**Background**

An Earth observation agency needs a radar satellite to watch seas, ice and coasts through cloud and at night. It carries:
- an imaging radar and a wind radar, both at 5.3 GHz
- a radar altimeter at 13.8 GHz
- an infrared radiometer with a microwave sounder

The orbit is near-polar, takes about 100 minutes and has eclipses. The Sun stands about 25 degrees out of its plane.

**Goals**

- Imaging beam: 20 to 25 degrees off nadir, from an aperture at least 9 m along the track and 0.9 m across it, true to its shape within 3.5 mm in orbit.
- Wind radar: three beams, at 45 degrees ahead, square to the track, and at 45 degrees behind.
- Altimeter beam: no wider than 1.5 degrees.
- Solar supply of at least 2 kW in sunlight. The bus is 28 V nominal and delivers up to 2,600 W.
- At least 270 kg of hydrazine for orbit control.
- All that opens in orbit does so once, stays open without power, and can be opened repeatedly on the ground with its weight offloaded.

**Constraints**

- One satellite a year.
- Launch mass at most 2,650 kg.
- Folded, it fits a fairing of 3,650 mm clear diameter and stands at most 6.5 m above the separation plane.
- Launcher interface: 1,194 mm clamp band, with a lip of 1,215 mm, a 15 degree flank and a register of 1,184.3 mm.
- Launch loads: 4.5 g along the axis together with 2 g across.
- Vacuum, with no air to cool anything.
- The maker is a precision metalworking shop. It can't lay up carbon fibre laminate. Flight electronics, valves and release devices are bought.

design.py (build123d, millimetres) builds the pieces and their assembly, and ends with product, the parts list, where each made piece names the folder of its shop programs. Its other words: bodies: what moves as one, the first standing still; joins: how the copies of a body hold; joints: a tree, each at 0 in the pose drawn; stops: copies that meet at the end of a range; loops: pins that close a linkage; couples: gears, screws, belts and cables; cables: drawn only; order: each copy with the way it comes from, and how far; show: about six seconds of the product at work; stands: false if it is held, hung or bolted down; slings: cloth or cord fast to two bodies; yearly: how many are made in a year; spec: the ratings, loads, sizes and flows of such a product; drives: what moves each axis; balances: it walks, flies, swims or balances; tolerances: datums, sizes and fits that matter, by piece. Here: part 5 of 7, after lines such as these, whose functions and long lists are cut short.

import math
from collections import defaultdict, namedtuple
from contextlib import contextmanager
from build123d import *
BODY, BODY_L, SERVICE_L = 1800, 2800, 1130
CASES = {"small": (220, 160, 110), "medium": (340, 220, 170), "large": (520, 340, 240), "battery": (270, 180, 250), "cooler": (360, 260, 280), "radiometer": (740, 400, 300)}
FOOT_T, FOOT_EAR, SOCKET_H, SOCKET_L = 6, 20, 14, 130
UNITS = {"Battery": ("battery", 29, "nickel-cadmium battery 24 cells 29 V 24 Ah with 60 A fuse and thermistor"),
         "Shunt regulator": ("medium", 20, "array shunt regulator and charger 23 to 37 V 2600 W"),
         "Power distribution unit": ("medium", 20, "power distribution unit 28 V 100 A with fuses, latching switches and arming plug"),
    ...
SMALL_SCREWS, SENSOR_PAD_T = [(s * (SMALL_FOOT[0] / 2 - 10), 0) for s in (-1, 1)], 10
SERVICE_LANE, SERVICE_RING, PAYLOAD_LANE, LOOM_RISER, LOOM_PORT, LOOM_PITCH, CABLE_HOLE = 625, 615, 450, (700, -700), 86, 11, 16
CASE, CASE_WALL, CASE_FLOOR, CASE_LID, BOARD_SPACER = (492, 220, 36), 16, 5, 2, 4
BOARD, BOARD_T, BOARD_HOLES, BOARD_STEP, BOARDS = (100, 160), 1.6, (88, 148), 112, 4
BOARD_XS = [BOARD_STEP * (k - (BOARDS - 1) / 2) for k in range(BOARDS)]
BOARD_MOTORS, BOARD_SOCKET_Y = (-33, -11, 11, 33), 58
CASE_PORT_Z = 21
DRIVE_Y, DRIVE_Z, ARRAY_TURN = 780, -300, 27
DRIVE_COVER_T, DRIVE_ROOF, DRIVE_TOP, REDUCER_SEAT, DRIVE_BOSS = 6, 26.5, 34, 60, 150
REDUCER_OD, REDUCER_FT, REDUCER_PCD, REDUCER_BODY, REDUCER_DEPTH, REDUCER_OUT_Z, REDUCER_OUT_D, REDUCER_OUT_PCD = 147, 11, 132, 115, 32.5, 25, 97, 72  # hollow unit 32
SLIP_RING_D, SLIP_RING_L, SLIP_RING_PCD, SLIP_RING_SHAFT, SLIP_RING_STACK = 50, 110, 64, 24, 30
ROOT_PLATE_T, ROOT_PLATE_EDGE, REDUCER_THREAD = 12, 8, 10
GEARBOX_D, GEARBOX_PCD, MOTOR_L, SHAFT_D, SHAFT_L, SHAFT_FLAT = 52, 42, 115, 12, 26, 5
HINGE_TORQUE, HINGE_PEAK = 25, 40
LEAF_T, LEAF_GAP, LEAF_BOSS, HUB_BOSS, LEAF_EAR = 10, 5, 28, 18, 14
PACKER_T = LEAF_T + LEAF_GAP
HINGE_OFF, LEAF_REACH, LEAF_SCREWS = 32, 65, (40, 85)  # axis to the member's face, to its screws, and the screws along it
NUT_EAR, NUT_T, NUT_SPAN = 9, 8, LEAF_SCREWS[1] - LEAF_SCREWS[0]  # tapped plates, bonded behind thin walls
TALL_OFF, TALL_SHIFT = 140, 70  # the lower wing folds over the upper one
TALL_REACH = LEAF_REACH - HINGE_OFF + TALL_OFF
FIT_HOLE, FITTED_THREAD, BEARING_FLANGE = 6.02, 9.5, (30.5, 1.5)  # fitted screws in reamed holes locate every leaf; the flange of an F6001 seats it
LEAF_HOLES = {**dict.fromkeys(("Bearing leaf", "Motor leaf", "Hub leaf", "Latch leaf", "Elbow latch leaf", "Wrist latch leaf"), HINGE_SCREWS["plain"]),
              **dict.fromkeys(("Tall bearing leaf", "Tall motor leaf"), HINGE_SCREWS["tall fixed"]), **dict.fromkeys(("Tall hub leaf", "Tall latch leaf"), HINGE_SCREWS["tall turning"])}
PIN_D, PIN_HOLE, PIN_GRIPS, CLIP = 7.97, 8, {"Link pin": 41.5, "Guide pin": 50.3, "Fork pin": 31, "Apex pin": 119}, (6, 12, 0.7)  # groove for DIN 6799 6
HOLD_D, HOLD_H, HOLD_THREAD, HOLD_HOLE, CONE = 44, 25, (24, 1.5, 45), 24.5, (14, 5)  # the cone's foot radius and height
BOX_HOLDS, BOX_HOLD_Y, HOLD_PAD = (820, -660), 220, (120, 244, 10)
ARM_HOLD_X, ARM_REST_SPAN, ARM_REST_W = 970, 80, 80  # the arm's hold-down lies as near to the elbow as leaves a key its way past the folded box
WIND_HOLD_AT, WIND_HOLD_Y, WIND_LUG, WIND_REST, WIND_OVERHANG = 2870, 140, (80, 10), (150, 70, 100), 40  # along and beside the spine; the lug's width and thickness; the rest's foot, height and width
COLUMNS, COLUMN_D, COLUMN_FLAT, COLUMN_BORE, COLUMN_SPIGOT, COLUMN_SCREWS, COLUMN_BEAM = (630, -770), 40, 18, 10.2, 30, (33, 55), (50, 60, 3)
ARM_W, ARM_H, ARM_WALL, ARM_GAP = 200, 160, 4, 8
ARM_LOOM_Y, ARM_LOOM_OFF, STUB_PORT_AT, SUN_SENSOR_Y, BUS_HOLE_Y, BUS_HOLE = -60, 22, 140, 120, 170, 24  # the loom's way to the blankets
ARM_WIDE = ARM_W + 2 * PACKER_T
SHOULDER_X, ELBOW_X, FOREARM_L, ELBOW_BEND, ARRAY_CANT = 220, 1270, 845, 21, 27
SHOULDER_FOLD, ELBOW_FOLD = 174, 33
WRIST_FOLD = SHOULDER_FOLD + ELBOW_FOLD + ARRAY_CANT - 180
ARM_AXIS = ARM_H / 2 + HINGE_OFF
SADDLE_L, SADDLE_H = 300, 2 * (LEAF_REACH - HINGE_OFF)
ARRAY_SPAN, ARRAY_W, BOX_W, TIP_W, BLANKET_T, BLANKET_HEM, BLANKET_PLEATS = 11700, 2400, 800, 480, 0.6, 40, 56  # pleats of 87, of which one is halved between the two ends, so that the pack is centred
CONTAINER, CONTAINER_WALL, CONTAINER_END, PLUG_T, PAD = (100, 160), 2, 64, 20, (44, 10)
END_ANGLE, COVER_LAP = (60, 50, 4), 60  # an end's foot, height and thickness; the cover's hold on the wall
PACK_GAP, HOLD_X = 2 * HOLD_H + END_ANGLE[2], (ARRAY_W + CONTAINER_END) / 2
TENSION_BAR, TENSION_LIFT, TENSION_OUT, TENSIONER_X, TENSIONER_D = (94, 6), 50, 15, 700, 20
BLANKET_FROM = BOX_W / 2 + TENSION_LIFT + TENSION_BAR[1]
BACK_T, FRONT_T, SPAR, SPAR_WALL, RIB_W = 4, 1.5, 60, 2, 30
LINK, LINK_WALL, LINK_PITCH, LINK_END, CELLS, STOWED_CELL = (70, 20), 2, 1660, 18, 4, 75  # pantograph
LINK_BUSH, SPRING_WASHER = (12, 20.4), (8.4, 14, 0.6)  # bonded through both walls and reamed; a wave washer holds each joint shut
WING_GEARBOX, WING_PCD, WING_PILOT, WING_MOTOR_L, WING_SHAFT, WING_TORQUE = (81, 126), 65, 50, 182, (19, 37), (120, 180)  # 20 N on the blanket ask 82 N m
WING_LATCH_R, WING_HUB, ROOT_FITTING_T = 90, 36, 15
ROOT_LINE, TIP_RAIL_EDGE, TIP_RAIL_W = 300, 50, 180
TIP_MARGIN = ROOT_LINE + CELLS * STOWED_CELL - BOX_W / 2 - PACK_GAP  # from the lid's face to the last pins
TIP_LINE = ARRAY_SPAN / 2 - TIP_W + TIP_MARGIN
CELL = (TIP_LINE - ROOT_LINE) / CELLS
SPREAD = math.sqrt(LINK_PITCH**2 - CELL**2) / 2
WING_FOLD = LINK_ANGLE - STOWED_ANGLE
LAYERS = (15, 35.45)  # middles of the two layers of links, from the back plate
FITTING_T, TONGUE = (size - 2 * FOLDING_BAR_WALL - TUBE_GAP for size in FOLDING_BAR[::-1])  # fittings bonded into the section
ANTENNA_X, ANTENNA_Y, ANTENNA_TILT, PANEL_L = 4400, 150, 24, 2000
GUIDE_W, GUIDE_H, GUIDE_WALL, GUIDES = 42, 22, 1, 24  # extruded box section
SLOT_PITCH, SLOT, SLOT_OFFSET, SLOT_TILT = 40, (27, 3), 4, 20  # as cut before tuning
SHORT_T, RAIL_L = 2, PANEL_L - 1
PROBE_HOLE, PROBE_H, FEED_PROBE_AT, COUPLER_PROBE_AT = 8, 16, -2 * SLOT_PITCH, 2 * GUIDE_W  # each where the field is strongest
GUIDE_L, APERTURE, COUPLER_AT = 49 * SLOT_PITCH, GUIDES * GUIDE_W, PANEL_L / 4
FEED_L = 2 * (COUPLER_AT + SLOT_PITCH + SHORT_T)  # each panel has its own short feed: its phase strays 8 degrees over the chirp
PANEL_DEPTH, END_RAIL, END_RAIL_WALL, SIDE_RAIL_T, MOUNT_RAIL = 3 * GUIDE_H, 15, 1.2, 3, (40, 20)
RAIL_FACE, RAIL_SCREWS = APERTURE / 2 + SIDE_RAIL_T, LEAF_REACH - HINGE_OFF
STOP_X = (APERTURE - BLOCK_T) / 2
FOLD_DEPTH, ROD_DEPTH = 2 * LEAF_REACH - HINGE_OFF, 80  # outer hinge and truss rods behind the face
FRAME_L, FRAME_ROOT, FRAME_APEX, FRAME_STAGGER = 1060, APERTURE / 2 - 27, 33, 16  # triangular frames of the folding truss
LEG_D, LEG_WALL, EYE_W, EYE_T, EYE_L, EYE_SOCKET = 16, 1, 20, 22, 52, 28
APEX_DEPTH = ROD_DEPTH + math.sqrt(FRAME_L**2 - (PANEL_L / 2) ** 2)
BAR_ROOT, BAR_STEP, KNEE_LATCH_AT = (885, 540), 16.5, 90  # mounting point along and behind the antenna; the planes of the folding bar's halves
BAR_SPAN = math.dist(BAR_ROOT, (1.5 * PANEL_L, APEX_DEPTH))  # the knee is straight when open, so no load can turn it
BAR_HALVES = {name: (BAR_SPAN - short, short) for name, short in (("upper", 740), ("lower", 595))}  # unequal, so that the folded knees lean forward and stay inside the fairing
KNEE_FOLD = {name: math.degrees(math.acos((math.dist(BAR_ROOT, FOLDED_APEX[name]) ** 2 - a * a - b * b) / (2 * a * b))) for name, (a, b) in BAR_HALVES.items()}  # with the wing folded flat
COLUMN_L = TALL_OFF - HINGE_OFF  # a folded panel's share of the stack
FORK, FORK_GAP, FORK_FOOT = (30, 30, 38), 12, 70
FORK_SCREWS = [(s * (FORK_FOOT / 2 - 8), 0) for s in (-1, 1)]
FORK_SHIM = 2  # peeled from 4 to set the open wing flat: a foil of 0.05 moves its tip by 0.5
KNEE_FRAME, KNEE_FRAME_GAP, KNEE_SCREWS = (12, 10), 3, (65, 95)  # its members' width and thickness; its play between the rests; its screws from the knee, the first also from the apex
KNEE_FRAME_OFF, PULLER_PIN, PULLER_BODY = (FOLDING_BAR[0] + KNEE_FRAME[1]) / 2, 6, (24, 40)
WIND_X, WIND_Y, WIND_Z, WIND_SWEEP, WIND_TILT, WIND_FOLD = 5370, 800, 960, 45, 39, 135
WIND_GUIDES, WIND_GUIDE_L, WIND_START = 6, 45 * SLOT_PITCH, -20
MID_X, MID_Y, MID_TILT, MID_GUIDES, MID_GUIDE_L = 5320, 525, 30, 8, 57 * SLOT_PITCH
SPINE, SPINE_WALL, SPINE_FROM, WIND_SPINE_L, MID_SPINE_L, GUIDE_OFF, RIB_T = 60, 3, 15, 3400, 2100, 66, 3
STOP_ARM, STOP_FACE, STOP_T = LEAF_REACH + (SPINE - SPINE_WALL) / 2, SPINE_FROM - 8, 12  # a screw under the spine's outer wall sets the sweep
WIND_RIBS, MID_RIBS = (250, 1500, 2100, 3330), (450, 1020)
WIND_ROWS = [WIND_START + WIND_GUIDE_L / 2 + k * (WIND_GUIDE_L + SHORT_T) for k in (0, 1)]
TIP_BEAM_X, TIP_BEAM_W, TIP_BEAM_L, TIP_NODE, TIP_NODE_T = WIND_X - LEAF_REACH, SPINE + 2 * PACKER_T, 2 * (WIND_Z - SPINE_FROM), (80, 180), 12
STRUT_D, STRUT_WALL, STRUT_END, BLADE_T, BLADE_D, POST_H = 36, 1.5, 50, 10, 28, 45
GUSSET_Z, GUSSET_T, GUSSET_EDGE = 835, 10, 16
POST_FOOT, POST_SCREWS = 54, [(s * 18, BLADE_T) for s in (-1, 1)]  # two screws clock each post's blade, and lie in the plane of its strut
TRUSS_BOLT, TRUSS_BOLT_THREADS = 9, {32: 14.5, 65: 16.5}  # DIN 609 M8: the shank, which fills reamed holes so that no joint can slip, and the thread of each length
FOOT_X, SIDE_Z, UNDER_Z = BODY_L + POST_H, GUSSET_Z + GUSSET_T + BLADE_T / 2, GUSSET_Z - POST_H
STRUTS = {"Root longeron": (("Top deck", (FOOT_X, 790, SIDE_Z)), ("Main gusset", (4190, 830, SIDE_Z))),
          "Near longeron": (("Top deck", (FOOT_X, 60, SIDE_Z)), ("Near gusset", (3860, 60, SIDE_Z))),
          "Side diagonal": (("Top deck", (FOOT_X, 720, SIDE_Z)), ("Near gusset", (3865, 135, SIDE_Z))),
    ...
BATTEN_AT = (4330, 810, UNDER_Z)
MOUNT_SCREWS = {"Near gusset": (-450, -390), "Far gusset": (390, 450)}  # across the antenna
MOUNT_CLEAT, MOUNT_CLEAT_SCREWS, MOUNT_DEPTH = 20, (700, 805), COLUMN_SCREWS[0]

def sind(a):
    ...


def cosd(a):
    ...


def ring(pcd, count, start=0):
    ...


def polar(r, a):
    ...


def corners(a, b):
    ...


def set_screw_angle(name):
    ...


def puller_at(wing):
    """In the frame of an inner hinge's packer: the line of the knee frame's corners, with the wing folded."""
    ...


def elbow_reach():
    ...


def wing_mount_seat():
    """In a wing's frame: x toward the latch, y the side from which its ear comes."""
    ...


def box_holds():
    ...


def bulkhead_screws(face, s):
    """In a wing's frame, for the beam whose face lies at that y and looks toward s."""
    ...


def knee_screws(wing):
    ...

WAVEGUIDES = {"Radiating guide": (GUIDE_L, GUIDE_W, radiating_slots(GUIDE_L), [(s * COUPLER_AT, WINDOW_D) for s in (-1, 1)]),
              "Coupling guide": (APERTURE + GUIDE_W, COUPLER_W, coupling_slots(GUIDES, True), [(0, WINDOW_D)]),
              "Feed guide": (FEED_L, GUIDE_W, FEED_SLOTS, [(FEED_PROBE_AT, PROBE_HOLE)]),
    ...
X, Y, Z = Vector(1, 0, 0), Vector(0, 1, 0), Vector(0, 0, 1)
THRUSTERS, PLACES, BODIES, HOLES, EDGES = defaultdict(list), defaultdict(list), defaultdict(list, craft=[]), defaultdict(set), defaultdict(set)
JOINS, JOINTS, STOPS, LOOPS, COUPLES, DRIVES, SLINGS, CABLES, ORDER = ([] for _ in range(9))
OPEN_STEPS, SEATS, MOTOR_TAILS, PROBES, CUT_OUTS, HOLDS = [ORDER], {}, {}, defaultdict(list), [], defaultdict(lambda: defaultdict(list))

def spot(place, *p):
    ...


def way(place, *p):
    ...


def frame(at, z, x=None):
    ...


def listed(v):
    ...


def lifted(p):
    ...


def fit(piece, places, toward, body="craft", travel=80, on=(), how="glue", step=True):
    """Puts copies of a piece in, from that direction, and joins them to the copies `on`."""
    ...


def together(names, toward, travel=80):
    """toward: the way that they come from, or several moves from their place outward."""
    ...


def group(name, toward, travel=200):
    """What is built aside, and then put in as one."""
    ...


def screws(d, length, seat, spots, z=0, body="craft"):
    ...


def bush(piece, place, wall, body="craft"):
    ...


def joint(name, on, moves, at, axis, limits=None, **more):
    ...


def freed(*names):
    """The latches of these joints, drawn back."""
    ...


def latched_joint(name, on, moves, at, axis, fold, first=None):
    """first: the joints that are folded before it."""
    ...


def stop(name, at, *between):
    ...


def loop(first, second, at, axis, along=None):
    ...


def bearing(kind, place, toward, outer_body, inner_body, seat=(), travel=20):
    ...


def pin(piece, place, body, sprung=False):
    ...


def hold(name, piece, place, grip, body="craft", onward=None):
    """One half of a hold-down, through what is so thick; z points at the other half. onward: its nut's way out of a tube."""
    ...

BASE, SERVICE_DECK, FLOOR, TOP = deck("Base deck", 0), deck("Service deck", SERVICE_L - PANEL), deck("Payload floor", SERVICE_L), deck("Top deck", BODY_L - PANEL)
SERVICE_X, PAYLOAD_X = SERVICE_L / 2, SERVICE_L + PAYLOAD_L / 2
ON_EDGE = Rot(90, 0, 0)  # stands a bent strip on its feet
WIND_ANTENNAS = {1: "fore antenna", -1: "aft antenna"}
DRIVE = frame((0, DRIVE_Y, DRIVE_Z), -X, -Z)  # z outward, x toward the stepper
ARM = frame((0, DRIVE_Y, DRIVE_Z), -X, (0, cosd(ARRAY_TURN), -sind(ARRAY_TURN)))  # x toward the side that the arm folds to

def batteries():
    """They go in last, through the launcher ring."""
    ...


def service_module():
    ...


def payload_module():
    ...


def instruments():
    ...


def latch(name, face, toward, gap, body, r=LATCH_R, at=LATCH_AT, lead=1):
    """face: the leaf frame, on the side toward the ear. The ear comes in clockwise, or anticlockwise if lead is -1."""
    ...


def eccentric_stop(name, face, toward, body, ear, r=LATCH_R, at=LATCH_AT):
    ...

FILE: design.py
def hinge(name, fixed, turning, bodies, half, axis, ear=None, hub_inside=False, packer=None, tall=False, stopped=False):
    """Two leaves on each member. On the +axis side a geared stepper joins them and a latch locks the ear leaf; on the other, and on both of a hinge without an ear, a pin runs in a ball bearing.

    fixed, turning: on the axis, x along the member, y toward its screws. half: half the width of the narrower member."""
    out = -1 if hub_inside else 1
    plain = ["Tall bearing leaf", "Tall hub leaf"] if tall else ["Bearing leaf", "Hub leaf"]
    leaves = {1: ["Tall motor leaf" if tall else "Motor leaf", ear] if ear else plain, -1: plain}
    inner, outer = half + LEAF_T / 2, half + LEAF_T / 2 + PACKER_T
    bearing_at, hub_at = (outer, inner) if hub_inside else (inner, outer)
    moved = lambda place, d: Pos(axis * d) * place
    flat, face, rings, hubs = way(turning, 0, 1, 0), moved(fixed, bearing_at + out * LEAF_T / 2), {}, {}

    def fasten(leaf, place, side, shank, body):
        fit(f"Fitted screw 6x{shank}", [frame(spot(place, *p, 0) + axis * side * LEAF_T / 2, axis * side) for p in LEAF_HOLES[leaf]], axis * side, body, shank + 20)

    def shaft_at(side, back=0):
        z = axis * side * out
        return frame(fixed.position + axis * side * bearing_at - z * (LEAF_T / 2 + back), z, flat.cross(z))

    def bearing_side(side):
        place, shaft, z = moved(fixed, side * bearing_at), shaft_at(side), axis * side * out
        with group("hinge leaf", axis * side, 150):
            leaf = fit(leaves[side][0], place, z, bodies[0])
            if ear and side == 1:
                seat = frame(shaft.position, z, way(fixed, 1, 0, 0))
                motor = [fit("Hinge motor", seat, -z, bodies[0], step=False), fit("Hinge motor shaft", frame(shaft.position, z, way(turning, 1, 0, 0)), -z, bodies[1], step=False)]
                together(motor, -z, 40)
                screws(4, 16, seat, ring(GEARBOX_PCD, 4, 45), LEAF_T, bodies[0])
                MOTOR_TAILS[name] = (bodies[0], spot(seat, 0, 0, -MOTOR_L), -z)
                drive(name, motor)
                latch(name, face, z, LEAF_GAP, bodies[0], lead=out)
            else:
                rings[side] = bearing("Hinge bearing", shaft_at(side, BEARING_FLANGE[1]), -z, bodies[0], bodies[1], leaf)[1]
        fasten(leaves[side][0], place, side, 12, bodies[0])

    def hub_side(side):
        if packer:
            place = SEATS[name, side] = moved(turning, side * (half + PACKER_T / 2)) * Pos(-TALL_SHIFT * tall, (TALL_REACH - LEAF_REACH) * tall)
            fit(packer, place, axis * side, bodies[1], 40)
        place = moved(turning, side * hub_at)
        hubs[side] = fit(leaves[side][1], place, axis * side, bodies[1], 40)
        fasten(leaves[side][1], place, side, 12 + PACKER_T * bool(packer), bodies[1])

    for build in (hub_side, bearing_side) if hub_inside else (bearing_side, hub_side):
        build(1)
        build(-1)
    for side in (1, -1):
        if side in rings:
            fit("Hinge pin", shaft_at(side, BEARING_FLANGE[1]), -axis * side * out, bodies[1], 35, on=rings[side], how="press")
        set_screw(moved(turning, side * hub_at), bodies[1], SHAFT_FLAT if side in rings else SHAFT_D / 2, set_screw_angle(leaves[side][1]))
    if stopped:
        eccentric_stop(name, face, axis, bodies[0], hubs[1])


def set_screw(boss, body, tip=SHAFT_D / 2, at=-90, travel=20):
    out = way(boss, *polar(1, at), 0)
    fit("Set screw M5x12", frame(boss.position + out * (tip + 12), out), out, body, travel)


def nut_plates(end, inside, tube, body):
    """Behind both walls of a tube, for the leaves on that leaf frame. inside: the tube's clear width."""
    fit("Nut plate", [end * Pos(LEAF_SCREWS[0] + NUT_SPAN / 2, LEAF_REACH, s * (inside - NUT_T) / 2) for s in (-1, 1)], way(end, -1, 0, 0), body, SADDLE_L, on=tube)


def drive(name, motor, torque=(HINGE_TORQUE, HINGE_PEAK), speed=3):
    DRIVES.append({"joint": name, "by": motor, "rated": torque[0], "peak": torque[1], "speed": speed, "brake": True})


def leaf_frame(at, along, across):
    return frame(at, along.cross(across), along)


def swung(at, axis, by):
    return Pos(at) * Location((0, 0, 0), axis, by) * Pos(-at)


WINGS_IN = {"upper wing": WING_FOLD, "lower wing": WING_FOLD}
FOREARM = ARM * Pos(0, 0, ELBOW_X) * Rot(0, -ELBOW_BEND, 0)
WRIST = spot(FOREARM, -ARM_AXIS, 0, FOREARM_L)
ARRAY_ALONG, ARRAY_FRONT = way(ARM, -sind(ARRAY_CANT), 0, -cosd(ARRAY_CANT)), way(ARM, -cosd(ARRAY_CANT), 0, sind(ARRAY_CANT))
BOX = frame(WRIST + ARRAY_FRONT * (HINGE_OFF + SADDLE_H + BACK_T), ARRAY_FRONT, ARRAY_ALONG)  # on the back plate, y along the span
SHOULDER, ELBOW, SPAN = spot(ARM, ARM_AXIS, 0, SHOULDER_X), spot(ARM, ARM_AXIS, 0, ELBOW_X + elbow_reach()), way(ARM, 0, 1, 0)
ARM_IN = {"array drive": ARRAY_TURN, "elbow": ELBOW_FOLD, "wrist": WRIST_FOLD}
ARM_STOWING = swung(DRIVE.position, X, ARRAY_TURN) * swung(SHOULDER, SPAN, SHOULDER_FOLD)
STOWED_BOX = ARM_STOWING * swung(ELBOW, SPAN, ELBOW_FOLD) * swung(WRIST, -SPAN, WRIST_FOLD) * BOX
ARM_CATCHER = ARM * Pos(ARM_H / 2, 0, ARM_HOLD_X) * Rot(0, 90, 0)
ARM_NUT = ARM_STOWING * ARM_CATCHER * Pos(0, 0, 2 * HOLD_H) * Rot(180, 0, 0)
BLANKET_Z = SPAR + FRONT_T + CONTAINER[0] / 2


def solar_wing(name, place, back):
    """A pantograph of four cells: the near links rise toward +x, the far links toward -x."""
    up, across = way(place, 0, 0, 1), way(place, 1, 0, 0)
    node = lambda x, k, z=0: spot(place, x * SPREAD, ROOT_LINE + k * CELL, z)
    pin_at = lambda x, k, z: frame(node(x, k, z), up, across)
    near, far, tip = [f"{name} near link {k + 1}" for k in range(CELLS)], [f"{name} far link {k + 1}" for k in range(CELLS)], name + " tip"
    low, high = (z - LINK_BUSH[1] / 2 for z in LAYERS)

    def bushed_link(piece, x, k, body):
        z, run = LAYERS[x > 0], node(-x, k + 1) - node(x, k)
        with group("link", up, 40):
            tube = fit(piece, frame(node(x, k, z), run, up.cross(run)), up, body)
            spots = (0, 0.5, 1)[piece == "Root link":]
            fit("Link bush", [frame(node(x, k, z - LINK_BUSH[1] / 2) + run * t, up) for t in spots], up, body, 25, on=tube)
            if piece == "Root link":
                return fit("Root fitting", boss, -run, body, on=tube)

    face = place * Pos(0, 0, -BACK_T) * wing_mount_seat()
    run = node(1, 1) - node(-1, 0)
    seat, boss = frame(node(-1, 0, -BACK_T - LEAF_T), up, way(face, 1, 0, 0)), frame(node(-1, 0, LAYERS[0]), -up, run)
    with group("wing drive", -up, 60):
        fit("Wing mount", face * Pos(0, 0, LEAF_T / 2), up, "array box", on=back)
        motor = [fit("Wing motor", seat, -up, "array box", step=False), fit("Wing motor shaft", frame(seat.position, up, run), -up, near[0], step=False)]
        together(motor, -up, 50)
        screws(6, 20, seat, ring(WING_PCD, 4, 45), LEAF_T, "array box")
        latch(name, face, up, BACK_T + LAYERS[0] - ROOT_FITTING_T / 2, "array box", WING_LATCH_R, 0)
    MOTOR_TAILS[name] = ("array box", spot(seat, 0, 0, -WING_MOTOR_L), -up)
    ear = bushed_link("Root link", -1, 0, near[0])
    set_screw(boss, near[0], WING_SHAFT[0] / 2, 180, 2 * WING_HUB)
    eccentric_stop(name, face, up, "array box", ear, WING_LATCH_R, 0)
    for k in range(1, CELLS):
        bushed_link("Pantograph link", -1, k, near[k])
    with group("tip", -up, 70):
        edge = place * Pos(0, TIP_LINE)
        rail = fit("Tip rail", edge * Pos(0, 0, -BACK_T), up, tip)
        spars = fit("Tip rib", [edge * Pos(s * (ARRAY_W - RIB_W) / 2, TIP_W / 2 - TIP_MARGIN, SPAR / 2) * ON_EDGE for s in (-1, 1)], up, tip, on=rail)
        spars += [fit("Array spar", edge * Pos(0, y - SPAR / 2, SPAR / 2) * Rot(0, 90, 0), up, tip, on=on) for y, on in ((TIP_RAIL_W - TIP_RAIL_EDGE, rail), (TIP_W - TIP_MARGIN, spars[:]))]
    guided = [(1, 0, far[0]), (-1, CELLS, tip), (1, CELLS, near[-1])]
    for x, k, body in guided:
        fit("Short spacer", pin_at(x, k, 0.05), up if body != near[-1] else way(place, 0, -1, 0), body, 2 * TIP_RAIL_EDGE)
        fit("Long spacer", pin_at(x, k, high if body == near[-1] else low), up, body, 30)
    for k in range(CELLS):
        bushed_link("Pantograph link", 1, k, far[k])
    top = high + LINK_BUSH[1] + SPRING_WASHER[2]
    for x, k, body in guided:
        pin("Guide pin", pin_at(x, k, top - PIN_GRIPS["Guide pin"]), body, True)
    for k in range(CELLS):
        for x, at, body in [(0, k + 0.5, near[k]), (1, k, near[k - 1]), (-1, k, near[k])][:3 if k else 1]:
            pin("Link pin", pin_at(x, at, top - PIN_GRIPS["Link pin"]), body, True)
    cover = fit("Tip plate", place * Pos(0, (ARRAY_SPAN - TIP_W) / 2, SPAR), up, tip, on=spars)
    latched_joint(name, "array box", near[0], node(-1, 0), -up, WING_FOLD)
    joint(far[0], near[0], far[0], node(0, 0.5), up)
    loop("array box", far[0], node(1, 0), up, across)
    for k in range(1, CELLS):
        joint(far[k], near[k - 1], far[k], node(1, k), up)
        joint(near[k], far[k], near[k], node(0, k + 0.5), up)
        loop(far[k - 1], near[k], node(-1, k), up)
    joint(tip, far[-1], tip, node(-1, CELLS), up)
    loop(tip, near[-1], node(1, CELLS), up, across)
    drive(name, motor, WING_TORQUE, 0.5)
    return cover


def blanket(name, place, front, tip_plate):
    """With its container: the wall on the box, which carries the tension bar, and the lid on the tip."""
    up, across, out = (way(place, *v) for v in (Z, X, Y))
    tip, bar, (height, depth) = name + " tip", name + " bar", CONTAINER
    at = lambda y, x=0, z=0: spot(place, x, y, BLANKET_Z + z)
    wall_at, bar_at, lid_at = BOX_W / 2, BLANKET_FROM, ARRAY_SPAN / 2 - TIP_W

    def beam(piece, half, y, s, body, base):
        """y: its face, which looks toward s."""
        tube = fit(piece, frame(at(y - s * depth / 2), across * s, up), up, body, on=base)
        proud = END_ANGLE[2] * (s > 0)
        for x in (-1, 1):
            fit("Container bulkhead", leaf_frame(at(y - s * depth / 2, x * (ARRAY_W - RIB_W) / 2, CONTAINER_WALL - height / 2), out, up), across * x, body, 2 * CONTAINER_END, on=tube)
            fit("Container plug", frame(at(y - s * (CONTAINER_WALL + PLUG_T / 2), x * HOLD_X), out, up), across * x, body, on=tube)
            if proud:
                fit("Container end", leaf_frame(at(y, x * (ARRAY_W / 2 + CONTAINER_END - END_ANGLE[0])), across * x, out), out, on=tube, body=body)
            hold(name, half, frame(at(y + proud, x * HOLD_X), out * s), proud + CONTAINER_WALL + PLUG_T, body, across * x * CONTAINER_END)
        return tube

    with group("container wall", up):
        wall = beam("Container wall", "Separation nut", wall_at, 1, "array box", front)
        for x, z, s in ((0, BLANKET_HEM / 2, 1), (0, BLANKET_HEM / 2, -1), (-HOLD_X, 0, -1), (HOLD_X, 0, -1)):
            bush("Sheet bush", frame(at(wall_at - depth * (s < 0), x, z), out * s), wall, "array box")
        strip = fit("Tension bar", frame(at(bar_at - TENSION_BAR[1]), out, up.cross(out)), out, bar)
        for x in (-TENSIONER_X, TENSIONER_X):
            seat = frame(at(wall_at - depth, x), out)
            unit = [fit("Tensioner", seat, -out, "array box", on=wall, step=False), fit("Tensioner rod", seat, -out, bar, step=False)]
            together(unit, -out, depth + TENSION_LIFT + 20)
        fit("Container cover", frame(at(wall_at + (END_ANGLE[1] - COVER_LAP) / 2, 0, height / 2), up, across), up, "array box", on=wall)
    with group("container lid", up):
        lid = beam("Container lid", "Bolt catcher", lid_at, -1, tip, tip_plate)
    for y, s, body in ((wall_at, 1, "array box"), (lid_at, -1, tip)):  # from behind, through the ribs
        fit("Screw M6x20", [frame(spot(place, *p, SPAR - SPAR_WALL), -up) for p in bulkhead_screws(y, s)], -up, body, SPAR + 30)
    sheet = fit("Solar blanket", place * Pos(0, bar_at, BLANKET_Z), up, bar, on=[strip, lid])
    for y, s, body, base in ((bar_at, 1, bar, strip), (lid_at, -1, tip, lid)):  # one pad of each pair is pressed over the hem
        fit("Blanket pad", [frame(at(y, 0, side * (PAD[0] / 2 + 2)), out * s, across) for side in (-1, 1)], out * s, body, 20, on=base)
    SLINGS.append([sheet, bar, tip])
    joint(bar, "array box", bar, at(bar_at), -out, [-TENSION_OUT, TENSION_LIFT], type="slide", holds_by=unit, after=freed(name) | {name: WING_FOLD / 2})
    stop(bar, TENSION_LIFT, strip, wall)


def solar_array():
    out, side = -X, way(ARM, 1, 0, 0)
    onward, beside = way(FOREARM, 0, 0, 1), way(FOREARM, 1, 0, 0)
    at_shoulder = leaf_frame(SHOULDER, -out, -side), leaf_frame(SHOULDER, out, -side)
    at_elbow = leaf_frame(ELBOW, onward, -beside), leaf_frame(ELBOW, -out, -side)
    at_wrist = leaf_frame(WRIST, -onward, beside), leaf_frame(WRIST, ARRAY_ALONG, ARRAY_FRONT)
    root = ARM * Pos(0, 0, REDUCER_SEAT + REDUCER_OUT_Z)

    def tube(piece, place, width, ends, ports=()):
        with group("arm tube", way(place, 0, 0, 1), 80):
            name = fit(piece, place, out, piece.lower())
            if piece == "Arm stub":
                fit("Root plate", root, -out, "arm stub", on=name, how="weld")
            if piece == "Upper arm":
                hold("upper arm", "Bolt catcher", ARM_CATCHER, ARM_WALL, "upper arm", out * (ELBOW_X - ARM_HOLD_X + HOLD_D))
            for end in ends:
                nut_plates(end, width - 2 * ARM_WALL, name, piece.lower())
            for s, z in ports:
                bush("Arm bush", frame(spot(place, s * ARM_H / 2, ARM_LOOM_Y, z), way(place, s, 0, 0)), name, piece.lower())

    tube("Arm stub", ARM, ARM_W, at_shoulder[:1], [(1, STUB_PORT_AT)])
    screws(5, 20, root, ring(REDUCER_OUT_PCD, 12), ROOT_PLATE_T, "arm stub")
    tube("Upper arm", ARM, ARM_WIDE, [at_shoulder[1], at_elbow[1]])
    hinge("shoulder", *at_shoulder, ("arm stub", "upper arm"), ARM_W / 2, SPAN, "Latch leaf", stopped=True)
    tube("Forearm", FOREARM, ARM_W, [at_elbow[0], at_wrist[0]], [(s, FOREARM_L / 2) for s in (-1, 1)])
    hinge("elbow", *at_elbow, ("forearm", "upper arm"), ARM_W / 2, SPAN, "Elbow latch leaf", stopped=True)
    with group("solar array", ARRAY_FRONT):
        back = fit("Box back", BOX * Pos(0, 0, -BACK_T), ARRAY_FRONT, "array box")
        saddle = fit("Array saddle", frame(WRIST + ARRAY_FRONT * LEAF_REACH, ARRAY_ALONG, ARRAY_FRONT), -ARRAY_FRONT, "array box", on=back)
        nut_plates(at_wrist[1], ARM_WIDE - 2 * ARM_WALL, saddle, "array box")
        spars = [fit("Array spar", BOX * Pos(0, 0, SPAR / 2) * Rot(0, 90, 0), ARRAY_FRONT, "array box", on=back)]
        for x, y in box_holds():
            fit("Hold-down pad", BOX * Pos(x, 0) * Rot(0, 0, 180 * (y < 0)) * Pos(0, SPAR / 2), ARRAY_FRONT, "array box", on=[back, spars[0]])
            hold("shoulder", "Bolt catcher", BOX * Pos(x, y, -BACK_T) * Rot(180, 0, 0), BACK_T + HOLD_PAD[2], "array box")
        wings = dict(zip(WINGS_IN, sorted((BOX, BOX * Rot(0, 0, 180)), key=lambda p: -way(p, 0, 1, 0).Z)))
        covers = {name: solar_wing(name, place, back) for name, place in wings.items()}
        spars += fit("Box rib", [BOX * Pos(s * (ARRAY_W - RIB_W) / 2, 0, SPAR / 2) * ON_EDGE for s in (-1, 1)], ARRAY_FRONT, "array box", on=back)
        sensor = BOX * Pos(0, SUN_SENSOR_Y, SPAR)
        with group("box front", ARRAY_FRONT, 80):
            front = fit("Box front", BOX * Pos(0, 0, SPAR), ARRAY_FRONT, "array box", on=spars)
            pad = fit("Sensor pad", sensor * Rot(180, 0, 0), -ARRAY_FRONT, "array box", on=front)
            bush("Sheet bush", sensor * Rot(180, 0, 0) * Pos(0, 0, SENSOR_PAD_T), pad, "array box")
            for s in (-1, 1):
                bush("Sheet bush", BOX * Pos(0, s * BUS_HOLE_Y, SPAR + FRONT_T), front, "array box")
        for name, place in wings.items():
            SEATS[name] = place
            blanket(name, place, front, covers[name])
        fit("Sun sensor", sensor * Pos(0, 0, FRONT_T), ARRAY_FRONT, "array box")
        screws(6, 16, sensor, SMALL_SCREWS, FRONT_T + FOOT_T, "array box")
    hinge("wrist", *at_wrist, ("forearm", "array box"), ARM_W / 2, SPAN, "Wrist latch leaf", stopped=True)
    latched_joint("shoulder", "arm stub", "upper arm", SHOULDER, SPAN, SHOULDER_FOLD, WINGS_IN | ARM_IN)
    latched_joint("elbow", "upper arm", "forearm", ELBOW, SPAN, 90 + ELBOW_BEND, WINGS_IN)
    latched_joint("wrist", "forearm", "array box", WRIST, -SPAN, WRIST_FOLD, WINGS_IN | {"elbow": ELBOW_FOLD})
    for name, fold in (WINGS_IN | {"shoulder": SHOULDER_FOLD}).items():
        rest_on_hold_down(name, fold)


def rest_on_hold_down(name, fold):
    stop(name, fold, HOLDS[name]["Bolt catcher"][0], HOLDS[name]["Separation nut"][0])


ANTENNA = Location((ANTENNA_X, ANTENNA_Y, 0), ANTENNA_TILT)  # on the face: x across, y back, z along


def lying(place, depth, along, across=0, at=0):
    """A waveguide of a flat antenna, its front wall toward the face."""
    return frame(spot(place, across, depth, at), way(place, 0, -1, 0), way(place, *along))


def side_by_side(piece, place, count, depth, at, body, on):
    front = way(place, 0, -1, 0)
    return [fit(piece, lying(place, depth, (0, 0, 1), (k - (count - 1) / 2) * GUIDE_W, at), front, body, 30, on=on) for k in range(count)]


def close_coupler(seat, kind, coupler, body):
    for s in (-1, 1):
        out = way(seat, s, 0, 0)
        fit("Coupler short", frame(spot(seat, s * WAVEGUIDES[kind][0] / 2, 0, 0), out, way(seat, 0, 1, 0)), out, body, 20, on=coupler)


def probe(name, seat, at, guide, body):
    """In the back wall of a guide."""
    place = seat * Pos(at, 0, -GUIDE_H / 2) * Rot(180, 0, 0)
    fit("Probe", place, way(place, 0, 0, 1), body, 15, on=guide)
    PROBES[name].append(spot(place, 0, 0, PROBE_H))

def antenna_panel(place, body, stations, tip=0):
    """stations: where its four columns stand along it. tip: the end that has no hinge. Gives a stop screw of each hinged end."""
    back, across, along = way(place, 0, 1, 0), way(place, 1, 0, 0), way(place, 0, 0, 1)
    seats, feed_seat = [lying(place, 1.5 * GUIDE_H, (1, 0, 0), at=s * COUPLER_AT) for s in (-1, 1)], lying(place, 2.5 * GUIDE_H, (0, 0, 1))
    couplers = fit("Coupling guide", seats, back, body)
    cross = fit("Cross rail", frame(spot(place, 0, 1.5 * GUIDE_H, 0), across, along), back, body)
    feed = fit("Feed guide", feed_seat, back, body, on=[*couplers, cross])
    probe(body, feed_seat, FEED_PROBE_AT, feed, body)
    for end in (-1, 1):
        fit("Feed short", frame(spot(feed_seat, end * (FEED_L / 2 - SHORT_T), 0, 0), along * end, across), along * end, body, 30, on=feed)
    guides = side_by_side("Radiating guide", place, GUIDES, GUIDE_H / 2, 0, body, couplers)
    ends = [fit("End rail", frame(spot(place, 0, PANEL_DEPTH / 2, s * (GUIDE_L + END_RAIL) / 2), across, back.cross(across)), along * s, body, on=[guides[0], guides[-1]]) for s in (-1, 1)]
    if body == "craft":
        ends += fit("Mount rail", [place * Pos(0, GUIDE_H, s * (GUSSET_Z - MOUNT_RAIL[1] / 2)) for s in (-1, 1)], back, on=[guides[0], guides[-1]])
    rails = {s: fit("Side rail", leaf_frame(spot(place, s * (RAIL_FACE - SIDE_RAIL_T / 2), 0, 0), along, back), across * s, body, on=[*ends, *couplers, guides[-(s > 0)]]) for s in (-1, 1)}
    for seat, coupler in zip(seats, couplers):
        close_coupler(seat, "Coupling guide", coupler, body)
    if body == "craft":
        for s, end in corners(2, 2):
            fit("Mount cleat", leaf_frame(spot(place, 0, MOUNT_DEPTH, 0), across * s, along * end), back, on=[rails[s], ends[2 + (end > 0)]])
            screws(6, 16, frame(spot(place, s * RAIL_FACE, MOUNT_DEPTH, 0), across * s, along * end), [(z, 0) for z in MOUNT_CLEAT_SCREWS])
    stops = {}
    for end, s in ((end, s) for end in (-1, 1) if end != tip for s in (-1, 1)):
        corner, out = spot(place, s * STOP_X, RAIL_SCREWS, end * PANEL_L / 2), along * end
        fit("Corner block", leaf_frame(corner, -out, back), back, body, 50, on=rails[s])
        stops[end], = screws(4, 25, frame(corner, out, across), [(0, 0)], -4, body)  # head to head with the next panel's, and 1 clear of the rail
    # The cones of the centre and the outer panels look forward, those of the inner panels backward
    piece, foot, up = ("Base column", COLUMN_L / 2, -back) if body == "craft" else ("Stack column", FOLD_DEPTH, -back) if tip else ("Stack column", FOLD_DEPTH - COLUMN_L, back)
    for at in stations:
        seats = {s: frame(spot(place, s * (RAIL_FACE + COLUMN_FLAT), foot, at), up, (across * s).cross(up)) for s in (-1, 1)}
        for s, seat in seats.items():
            HOLDS[body]["columns"].append(fit(piece, seat, across * s, body, 30))
            for y in COLUMN_SCREWS:
                cleat = MOUNT_CLEAT * (body == "craft" and y == MOUNT_DEPTH)
                screws(5, 10 + cleat, frame(spot(place, s * APERTURE / 2, y, at), -across * s), [(0, 0)], cleat, body)
            if tip < 0:
                fit("Tie retractor", seat * Pos(0, 0, COLUMN_L + CONE[1]), up, body, 20)
        if body == "craft":
            behind = PANEL_DEPTH + COLUMN_BEAM[1]
            beam = fit("Column beam", frame(spot(place, 0, PANEL_DEPTH + COLUMN_BEAM[1] / 2, at), across, along), back, on=[*rails.values(), *HOLDS[body]["columns"][-2:]])
            for s in seats:
                seat = frame(spot(place, s * (RAIL_FACE + COLUMN_FLAT), behind, at), back)
                SEATS[fit("Tie cutter", seat, back, travel=20)] = seat
            if at == stations[0]:
                SEATS["Panel divider"] = frame(spot(place, -200, behind, at), back, across)
                fit("Panel divider", SEATS["Panel divider"], back, on=beam)
    return stops


def truss_frame(panel, apex, body):
    """Two legs from a rod across the panel's middle to the apex, which lies toward the panel's +z."""
    across, rod = way(panel, 1, 0, 0), spot(panel, 0, ROD_DEPTH, 0)
    onward = (apex - rod).normalized()
    eyes = []
    for s in (-1, 1):
        foot, head = rod + across * (FRAME_STAGGER + s * FRAME_ROOT), apex + across * (FRAME_STAGGER + s * FRAME_APEX)
        run = (head - foot).normalized()
        with group("truss leg", way(panel, 0, 1, 0), 60):
            leg = fit("Frame leg", frame((foot + head) / 2, run), run, body)
            eyes.append(fit("Frame eye", leaf_frame(foot, across * -s, onward), -run, body, on=leg))
            fit("Frame eye", leaf_frame(head, across * s, -onward), run, body, on=leg)
    fit("Rod spacer", frame(rod + across * (FRAME_STAGGER - FRAME_ROOT - EYE_W / 2 - 0.2), -across), way(panel, 0, 1, 0), body, 30)
    fit("Frame rod", frame(rod, across), across, body, 2 * RAIL_FACE + 20, on=eyes)


def antenna_wing(name, s, centre_stops):
    """s = 1: the upper wing, which folds first; s = -1: the lower, which folds over it."""
    half_turn = Rot(0, 180, 0)
    base = ANTENNA if s > 0 else ANTENNA * half_turn
    across, back, along = (way(base, *v) for v in (X, Y, Z))
    inner, outer, bodies = base * Pos(0, 0, PANEL_L), base * Pos(0, 0, 2 * PANEL_L) * half_turn, [f"{name} {b}" for b in ("inner panel", "outer panel", "inner frame", "outer frame", "inner bar", "outer bar")]
    apex, tall = spot(base, 0, APEX_DEPTH, 1.5 * PANEL_L), s < 0
    first = spot(base, 0, -TALL_OFF if tall else -HINGE_OFF, PANEL_L / 2 + TALL_SHIFT * tall)
    second, shift = spot(base, 0, FOLD_DEPTH, 1.5 * PANEL_L), 2 * TALL_SHIFT * tall
    with group("antenna panel", -back):  # all five panels lie the same way up, to radiate in phase
        inner_stops = antenna_panel(ANTENNA * Pos(0, 0, s * PANEL_L), bodies[0], [-z - shift for z in COLUMNS])
    hinge(f"{name} inner hinge", leaf_frame(first, -along, back), leaf_frame(first, along, back), ("craft", bodies[0]), RAIL_FACE, way(ANTENNA, 1, 0, 0), "Tall latch leaf" if tall else "Latch leaf", packer=f"{name.title()} knee rest", tall=tall)
    for side in (-1, 1):
        out = way(ANTENNA, side, 0, 0)
        seat = SEATS[f"{name} puller", side] = frame(spot(SEATS[f"{name} inner hinge", side], *puller_at(name), 0) + out * PACKER_T / 2, -out)
        HOLDS[f"{name} knee"]["Pin puller"].append(fit("Pin puller", seat, out, bodies[0], 30))
    with group("antenna panel", -back):
        antenna_panel(ANTENNA * Pos(0, 0, 2 * s * PANEL_L), bodies[1], [z + shift for z in COLUMNS], tip=s)
    hinge(f"{name} outer hinge", leaf_frame(second, along, -back), leaf_frame(second, -along, -back), (bodies[1], bodies[0]), RAIL_FACE, across, packer="Leaf packer")
    truss_frame(inner, apex, bodies[2])
    truss_frame(outer, apex, bodies[3])
    # The folding bar, with its drive in the knee
    root = spot(base, 0, BAR_ROOT[1], BAR_ROOT[0])
    knee, outward = root + (apex - root) * BAR_HALVES[name][0] / BAR_SPAN, (apex - root).normalized().cross(across)
    step = way(ANTENNA, -BAR_STEP, 0, 0)
    shaft = -step.normalized()
    fork = frame(root + step - along * FORK[2], along, shaft)
    fit("Fork shim", fork * Pos(0, 0, -FORK_SHIM), along)
    fit("Bar fork", fork, along)
    screws(6, 25, fork, FORK_SCREWS, 10)
    HOLES["Main gusset"] |= {(round(p.X, 3), round(p.Y, 3), 6, True) for p in (spot(fork, x, y, 0) for x, y in FORK_SCREWS)}
    with group("folding bar", back + along, 100):
        for half, piece, at, end, body in (("long", "Motor fitting", knee + step, root + step, bodies[4]), ("short", "Hub fitting", knee, apex, bodies[5])):
            run = (end - at).normalized()
            place = leaf_frame(at, run, outward)
            with group("half bar", shaft, 40):
                tube = fit(f"{name.title()} {half} bar", frame(at, run, outward), run, body)
                ear = fit(piece, place, -run, body, on=tube)
                fit("Bar eye", leaf_frame(end, -run, outward), run, body, on=tube)
                if body == bodies[4]:
                    seat, face = frame(at - shaft * FITTING_T / 2, shaft, run), Pos(shaft * FITTING_T / 2) * place
                    motor = [fit("Hinge motor", seat, -shaft, body, step=False), fit("Hinge motor shaft", frame(seat.position, shaft, apex - knee), -shaft, bodies[5], step=False)]
                    together(motor, -shaft, 40)
                    screws(4, 20, seat, ring(GEARBOX_PCD, 4, 45), FITTING_T, body)
                    MOTOR_TAILS[f"{name} knee"] = (body, spot(seat, 0, 0, -MOTOR_L), -shaft)
                    latch(f"{name} knee", face, shaft, BAR_STEP - FITTING_T, body, at=KNEE_LATCH_AT)
        set_screw(place, bodies[5])
        eccentric_stop(f"{name} knee", face, shaft, bodies[4], ear, at=KNEE_LATCH_AT)
    SEATS[f"{name} bar"] = frame(root + step, shaft, knee - root)
    pin("Fork pin", frame(root + step - shaft * PIN_GRIPS["Fork pin"] / 2, shaft, -along), "craft")
    pin("Apex pin", frame(apex - across * PIN_GRIPS["Apex pin"] / 2, across), bodies[2])
    seat = frame(knee + outward * KNEE_FRAME_OFF, outward, apex - knee)
    fit(f"{name.title()} knee frame", seat, outward, bodies[5], 40)
    screws(5, 20, seat, [(x, 0) for x in knee_screws(name)], KNEE_FRAME[1] / 2, bodies[5])
    latched_joint(f"{name} inner hinge", "craft", bodies[0], first, across, 180, {f"{name} knee": 90})
    stop(f"{name} inner hinge", 0, inner_stops[-s], centre_stops[s])
    joint(bodies[4], "craft", bodies[4], root, across)
    latched_joint(f"{name} knee", bodies[4], bodies[5], knee, across, KNEE_FOLD[name], {f"{name} inner hinge": 90})
    joint(f"{name} outer hinge", bodies[0], bodies[1], second, -across)
    joint(bodies[2], bodies[0], bodies[2], spot(inner, 0, ROD_DEPTH, 0), across)
    joint(bodies[3], bodies[1], bodies[3], spot(outer, 0, ROD_DEPTH, 0), across)
    loop(bodies[2], bodies[3], apex, across)
    loop(bodies[2], bodies[5], apex, across)
    drive(f"{name} knee", motor)


def slide_ribs(place, kind, spots, tube, hand, body):
    """place: on the spine's axis, -y the way it looks, z along. Each rib slides on from the end that lies on its side of the origin."""
    across, front = way(place, hand, 0, 0), way(place, 0, -1, 0)
    return {at: fit(f"{kind} rib", leaf_frame(spot(place, 0, 0, at), across, front), way(place, 0, 0, at), body, WIND_SPINE_L, on=tube) for at in spots}


def flat_antenna(name, place, kind, count, length, middles, ribs, body):
    """Rows of guides on the ribs, each fed across its middle."""
    along, front = way(place, 0, 0, 1), way(place, 0, -1, 0)
    for middle in middles:
        near = [rib for at, rib in ribs.items() if abs(at - middle) < length / 2]
        guides = side_by_side(f"{kind} guide", place, count, -GUIDE_OFF - GUIDE_H / 2, middle, body, near)
        seat = lying(place, GUIDE_H / 2 - GUIDE_OFF, (math.copysign(1, way(place, 1, 0, 0).Y), 0, 0), at=middle + SLOT_PITCH / 2)
        coupler = fit(f"{kind} coupler", seat, way(place, 1, 0, 0), body, 400, on=[guides[0], guides[-1]])
        close_coupler(seat, f"{kind} coupler", coupler, body)
        probe(name, seat, COUPLER_PROBE_AT, coupler, body)
        for s in (-1, 1) if middle == middles[0] else (1,):
            fit(f"{kind} short", frame(spot(place, 0, -GUIDE_OFF - GUIDE_H / 2, middle + s * length / 2), along * s, way(place, 1, 0, 0)), front, body, 30, on=guides)


def wind_root(s):
    return leaf_frame(Vector(WIND_X, WIND_Y, s * WIND_Z), Z * -s, -X)


def wind_antenna(name, s, beam):
    at = wind_root(s).position
    along, aside = Vector(cosd(WIND_SWEEP), 0, s * sind(WIND_SWEEP)), Vector(sind(WIND_SWEEP), 0, -s * cosd(WIND_SWEEP))
    centre, look, end = at + aside * LEAF_REACH, aside * sind(WIND_TILT) - Y * cosd(WIND_TILT), leaf_frame(at, along, aside)
    place = SEATS[name] = frame(centre, along, along.cross(look))
    fit("Wind stop", frame(at, Y * -s, X), X, on=beam)
    screw, = screws(6, 16, frame(spot(end, SPINE_FROM, STOP_ARM, 0), along), [(0, 0)], -6)
    with group("wind spine", along, 80):
        tube = fit("Wind spine", frame(centre, along, aside), along, name)
        nut_plates(end, SPINE - 2 * SPINE_WALL, tube, name)
        lug = leaf_frame(centre + along * WIND_HOLD_AT - aside * (SPINE + WIND_LUG[1]) / 2, along, Y)
        fit("Nut plate", Pos(aside * ((WIND_LUG[1] + NUT_T) / 2 + SPINE_WALL)) * lug, along, name, 600, on=tube)
    hinge(name, wind_root(s), end, ("craft", name), SPINE / 2, Y, "Latch leaf", hub_inside=True)
    flat_antenna(name, place, "Wind", WIND_GUIDES, WIND_GUIDE_L, WIND_ROWS, slide_ribs(place, "Wind", WIND_RIBS, tube, s, name), name)
    wing = "upper" if s > 0 else "lower"
    fit("Wind lug", lug, -aside, name, on=tube)
    screws(5, 20, frame(lug.position, -aside, along), ring(NUT_SPAN, 2), WIND_LUG[1] / 2, name)
    hold(name, "Bolt catcher", frame(lug.position + Y * WIND_HOLD_Y - aside * WIND_LUG[1] / 2, -aside), WIND_LUG[1], name)
    SEATS[name + " divider"] = frame(centre + along * sum(WIND_ROWS) / 2 + Y * SPINE / 2, Y, along)
    fit("Wind divider", SEATS[name + " divider"], Y, name, on=tube)
    latched_joint(name, "craft", name, at, Y * -s, WIND_FOLD, {f"{wing} knee": KNEE_FOLD[wing], f"{wing} inner hinge": 180})
    stop(name, 0, tube, screw)
    rest_on_hold_down(name, WIND_FOLD)


def on_cleat(post):
    return post.position.X < FOOT_X and abs(post.position.Z) > GUSSET_Z


def truss_bolt(seat, length, grip, onward=()):
    """onward: the nut's way out, once it is off the thread."""
    up = way(seat, 0, 0, 1)
    fit(f"Fitted bolt M8x{length}", seat, up, travel=length + 10)
    fit("Lock nut M8", seat * Pos(0, 0, -grip) * Rot(180, 0, 0), [up * (grip - length - 3), *onward])


def strut_seat(host, p, run, s):
    """The blade's normal at one end of a strut, and the post that it needs there, if any."""
    if host.endswith("gusset") and abs(p.Z) > GUSSET_Z:
        HOLES[host].add((p.X, p.Y, TRUSS_BOLT, False))
        return Z * s, None
    up = {"Top deck": X, "Tip node": -X}.get(host, Z * -s)
    normal = up.cross(run).normalized() if abs(up.dot(run)) < 0.999 else Y if up.Z else Z
    normal *= math.copysign(1, normal.Y + normal.Z * s)
    foot = p - normal * BLADE_T - up * POST_H
    post = frame(foot, up, normal.cross(up))
    for hole in (spot(post, x, y, 0) for x, y in POST_SCREWS):
        if host == "Top deck":
            if not on_cleat(post):
                TOP.hole(hole, 6, True)
        else:
            HOLES[host].add((*[round(c, 3) for c in ((hole.Y - WIND_Y, hole.Z) if up.X else (hole.X, hole.Y))], 6, True))
    return normal, post


def support_truss():
    """Two side frames of struts and gussets, braced across; they carry the centre panel, the tip beam and the mid antenna."""
    struts = [(name, [(host, Vector(p[0], p[1], s * p[2]), s) for host, p in ends]) for s in (1, -1) for name, ends in STRUTS.items()]
    struts.append(("Batten", [("Main gusset", Vector(*BATTEN_AT[:2], s * BATTEN_AT[2]), s) for s in (1, -1)]))
    seats = [[strut_seat(host, p, (ends[1][1] - ends[0][1]).normalized(), s) for host, p, s in ends] for _, ends in struts]
    gusset_at = lambda s: Pos(0, 0, GUSSET_Z if s > 0 else -GUSSET_Z - GUSSET_T)
    with group("centre panel", way(ANTENNA, 0, -1, 0)):
        stops = antenna_panel(ANTENNA, "craft", COLUMNS)
    with group("truss tip", X):
        beam = fit("Tip beam", Pos(TIP_BEAM_X, WIND_Y), X)
        for s in (-1, 1):
            nut_plates(wind_root(s), TIP_BEAM_W - 2 * SPINE_WALL, beam, "craft")
        mid = fit("Mid spine", Pos(MID_X, MID_Y), X)
        place = SEATS["mid antenna"] = Location((MID_X, MID_Y, 0), MID_TILT)
        fit("Tip node", frame((TIP_BEAM_X - SPINE / 2 - TIP_NODE_T, WIND_Y, 0), X, Y), -X, on=beam)
        ribs = slide_ribs(place, "Mid", (-MID_RIBS[0], MID_RIBS[0]), mid, 1, "craft")
        for s in (-1, 1):
            fit("Tip gusset", gusset_at(s), Z * s, travel=300, on=[beam, mid])
        ribs |= slide_ribs(place, "Mid", (-MID_RIBS[1], MID_RIBS[1]), mid, 1, "craft")
        flat_antenna("mid antenna", place, "Mid", MID_GUIDES, MID_GUIDE_L, [0], ribs, "craft")
    for s in (1, -1):
        fit("Main gusset", gusset_at(s), Z * s)
        for name, row in MOUNT_SCREWS.items():
            spots = [spot(ANTENNA, x, MOUNT_DEPTH, 0) for x in row]
            HOLES[name] |= {(round(p.X, 3), round(p.Y, 3), TRUSS_BOLT, False) for p in spots}
            fit(name, gusset_at(s), way(ANTENNA, 0, 1, 0))
            for p in spots:
                truss_bolt(frame(p + Z * s * (GUSSET_Z + GUSSET_T), Z * s, way(ANTENNA, 1, 0, 0)), 65, GUSSET_T + MOUNT_RAIL[1] + MOUNT_CLEAT, [Z * -s * 70, Y * 800])
    for pair in seats:
        for _, post in pair:
            if post:
                fit("Truss post", post, way(post, 0, 0, 1), travel=20)
                screws(6, 40 if on_cleat(post) else 16, post, POST_SCREWS, FOOT_T)
    for (name, ends), pair in sorted(zip(struts, seats), key=lambda item: -sum(post is not None for _, post in item[1])):
        a, b = (p for _, p, _ in ends)
        run = (b - a).normalized()
        off = (pair[0][0] + pair[1][0]).normalized()
        with group("strut", [off * 30, X * 80, Y * 1200] if name == "Antenna brace" else off, 60):
            tube = fit(name, frame((a + b) / 2, run), run)
            for p, out, (normal, _) in zip((a, b), (-run, run), pair):
                fit("Strut end", frame(p, out, normal.cross(out)), out, on=tube)
        for p, (normal, post) in zip((a, b), pair):
            aside = normal.cross(run) * STRUT_D
            onward = [aside * math.copysign(1, aside.dot(way(post, 0, 0, 1))), normal * 150] if post else []
            truss_bolt(frame(p + normal * BLADE_T / 2, normal), 32, 2 * BLADE_T, onward)
    return stops, beam


service_module()
payload_module()
instruments()
CENTRE_STOPS, TIP_BEAM = support_truss()
antenna_wing("upper", 1, CENTRE_STOPS)
antenna_wing("lower", -1, CENTRE_STOPS)
wind_antenna(WIND_ANTENNAS[1], 1, TIP_BEAM)
wind_antenna(WIND_ANTENNAS[-1], -1, TIP_BEAM)
batteries()
solar_array()


# ---------------------------------------------------------------- cables, feeds and pipes

POWER, SIGNAL, COAX, PIPE = "#7a3b22 plastic", "#c8c2b4 plastic", "#3b3633 plastic", "titanium"
UP_TO_TRUSS, TRUSS_LANE = BODY_L + 110, (890, -800)  # where the looms leave the top deck, and their way beside the lower longerons


def cable(d, finish, *route, body="craft"):
    """Straight runs between corners, bent at five diameters. A corner (point, body, reach) is a hinge, crossed in a free loop."""
    points = []
    for p, *hinge_there in (item if isinstance(item, tuple) else (item,) for item in route):
        if not points or (p - points[-1][0]).length > 1:
            points.append((p, hinge_there))
    through = [[body, lifted(points[0][0]), listed((points[1][0] - points[0][0]).normalized())]]
    for k, (p, hinge_there) in enumerate(points[1:-1], 1):
        before, after = p - points[k - 1][0], points[k + 1][0] - p
        turn = before.get_angle(after)
        room = min(before.length * (0.95 if k == 1 else 0.49), after.length * (0.95 if k == len(points) - 2 else 0.49))
        if hinge_there or turn > 1:
            onto, reach = hinge_there or (body, min(room, 5 * d * max(0.5, math.tan(math.radians(turn / 2)))))
            through += [[body, lifted(p - before.normalized() * reach), listed(before.normalized())], [onto, lifted(p + after.normalized() * reach), listed(after.normalized())]]
            body = onto
    through.append([body, lifted(points[-1][0]), listed((points[-1][0] - points[-2][0]).normalized())])
    CABLES.append({"d": d, "finish": finish, "through": through})


def lay():
    """The next cable's place in the loom, across and along."""
    k = len(CABLES)
    return LOOM_PITCH * (k % 3 - 1), LOOM_PITCH * (k // 3 % 5 - 2)


def round_module(a, b):
    """From point a to point b of one module, by its square loom."""
    across, along = lay()
    service = a.X < SERVICE_L
    half, ring_x = (SERVICE_LANE if service else PAYLOAD_LANE) + across, (SERVICE_RING if service else PAYLOAD_X) + along

    def on_lane(p):
        far = max(abs(p.Y), abs(p.Z))
        return Vector(p.X, *[c if service and abs(c) < min(far, half - 110) else math.copysign(half, c) for c in (p.Y, p.Z)])

    a, b = on_lane(a), on_lane(b)
    start, end = (math.degrees(math.atan2(p.Z, p.Y)) for p in (a, b))
    sweep = (end - start + 180) % 360 - 180
    if abs(sweep) < 4:
        return [a, b]
    bends = sorted((t for t in range(-315, 360, 90) if 0.01 < (t - start) / sweep < 0.99), reverse=sweep < 0)
    turn = [Vector(ring_x, math.copysign(half, cosd(t)), math.copysign(half, sind(t))) for t in bends]
    ends = [[p, Vector(ring_x, p.Y, p.Z)] if abs(p.X - ring_x) > 110 else [p] for p in (a, b)]
    return [*ends[0], *turn, *ends[1][::-1]]


def riser(x):
    across, along = lay()
    return Vector(x, LOOM_RISER[0] + across, LOOM_RISER[1] + along)


def loom(d, finish, start, end, body="craft"):
    """start, end: the points from each terminal to where a loom takes the cable. The end lies further up, on that body."""
    a, b, middle = start[-1], end[-1], []
    low, high = riser(SERVICE_L - 130), riser(PAYLOAD_X + lay()[1])
    if a.X < SERVICE_L < b.X:
        middle, a = [*round_module(a, low), low], high
    if b.X < BODY_L:
        middle += [high] * (a is high) + round_module(a, b)
    elif a is not high:
        middle += [*round_module(a, high), high]
    cable(d, finish, *end, *middle[::-1], *start[::-1], body=body)


def socket(name, side, pin=0):
    """side: -1 the inlet, 1 the outlet."""
    name = name if name in SEATS else name + "-1"
    length, _, height = CASES[UNITS[name.rpartition("-")[0]][0]]
    return [spot(SEATS[name], side * length / 4, pin * 8, height + SOCKET_H + up) for up in (0, 25)]


def chain(d, first, pin, *units):
    for source, unit in zip([first, *units], units):
        loom(d, POWER, socket(source, 1, pin if source == first else 0), socket(unit, -1))


def commands(source, first_pin, *units):
    """A command and telemetry line to each."""
    for pin, unit in enumerate(units, first_pin):
        loom(4, SIGNAL, socket(source, 1, pin), socket(unit, -1, -7))


def under(name, x=0, y=0, depth=150):
    """From a unit's foot in through the panel."""
    return [spot(SEATS[name], x, y, 0), spot(SEATS[name], x, y, -depth)]


def through_tube(x, y, z):
    """Out of the central tube by the port on that diagonal."""
    return [Vector(x, math.copysign(r, y), math.copysign(r, z)) for r in (370, 470)]


def stepper_lead(board, channel):
    """From a board's edge out of the drive case. Channels 0 to 3 are its motors, None is its supply."""
    side, (a, b) = (-1, (0, 0)) if channel is None else (1, corners(5.5, 5.5)[channel])
    seat, x, z = SEATS["drive electronics"], BOARD_XS[board] + a, CASE_PORT_Z + b
    return [spot(seat, BOARD_XS[board] + (side > 0 and BOARD_MOTORS[channel]), side * BOARD_SOCKET_Y, CASE_FLOOR + BOARD_SPACER + BOARD_T + 2), spot(seat, x, side * 86, z), spot(seat, x, side * (150 + 3 * b), z), spot(seat, x, side * (150 + 3 * b), 130)]


def slip_lead(k):
    """Its place on the slip ring's rotor; on the stator the pattern is twice as wide."""
    return [(-7, 0), (7, 0), (0, 0), (0, -9), (0, 9), (-5, -7), (5, 7), (5, -7), (-5, 7), (0, 4.5), (0, -4.5)][k]


def from_slip_ring(k):
    x, y = slip_lead(k)
    return [spot(DRIVE, 2 * x, 2 * y, -SLIP_RING_L), spot(DRIVE, 2 * x, 2 * y, -SLIP_RING_L - 60)]
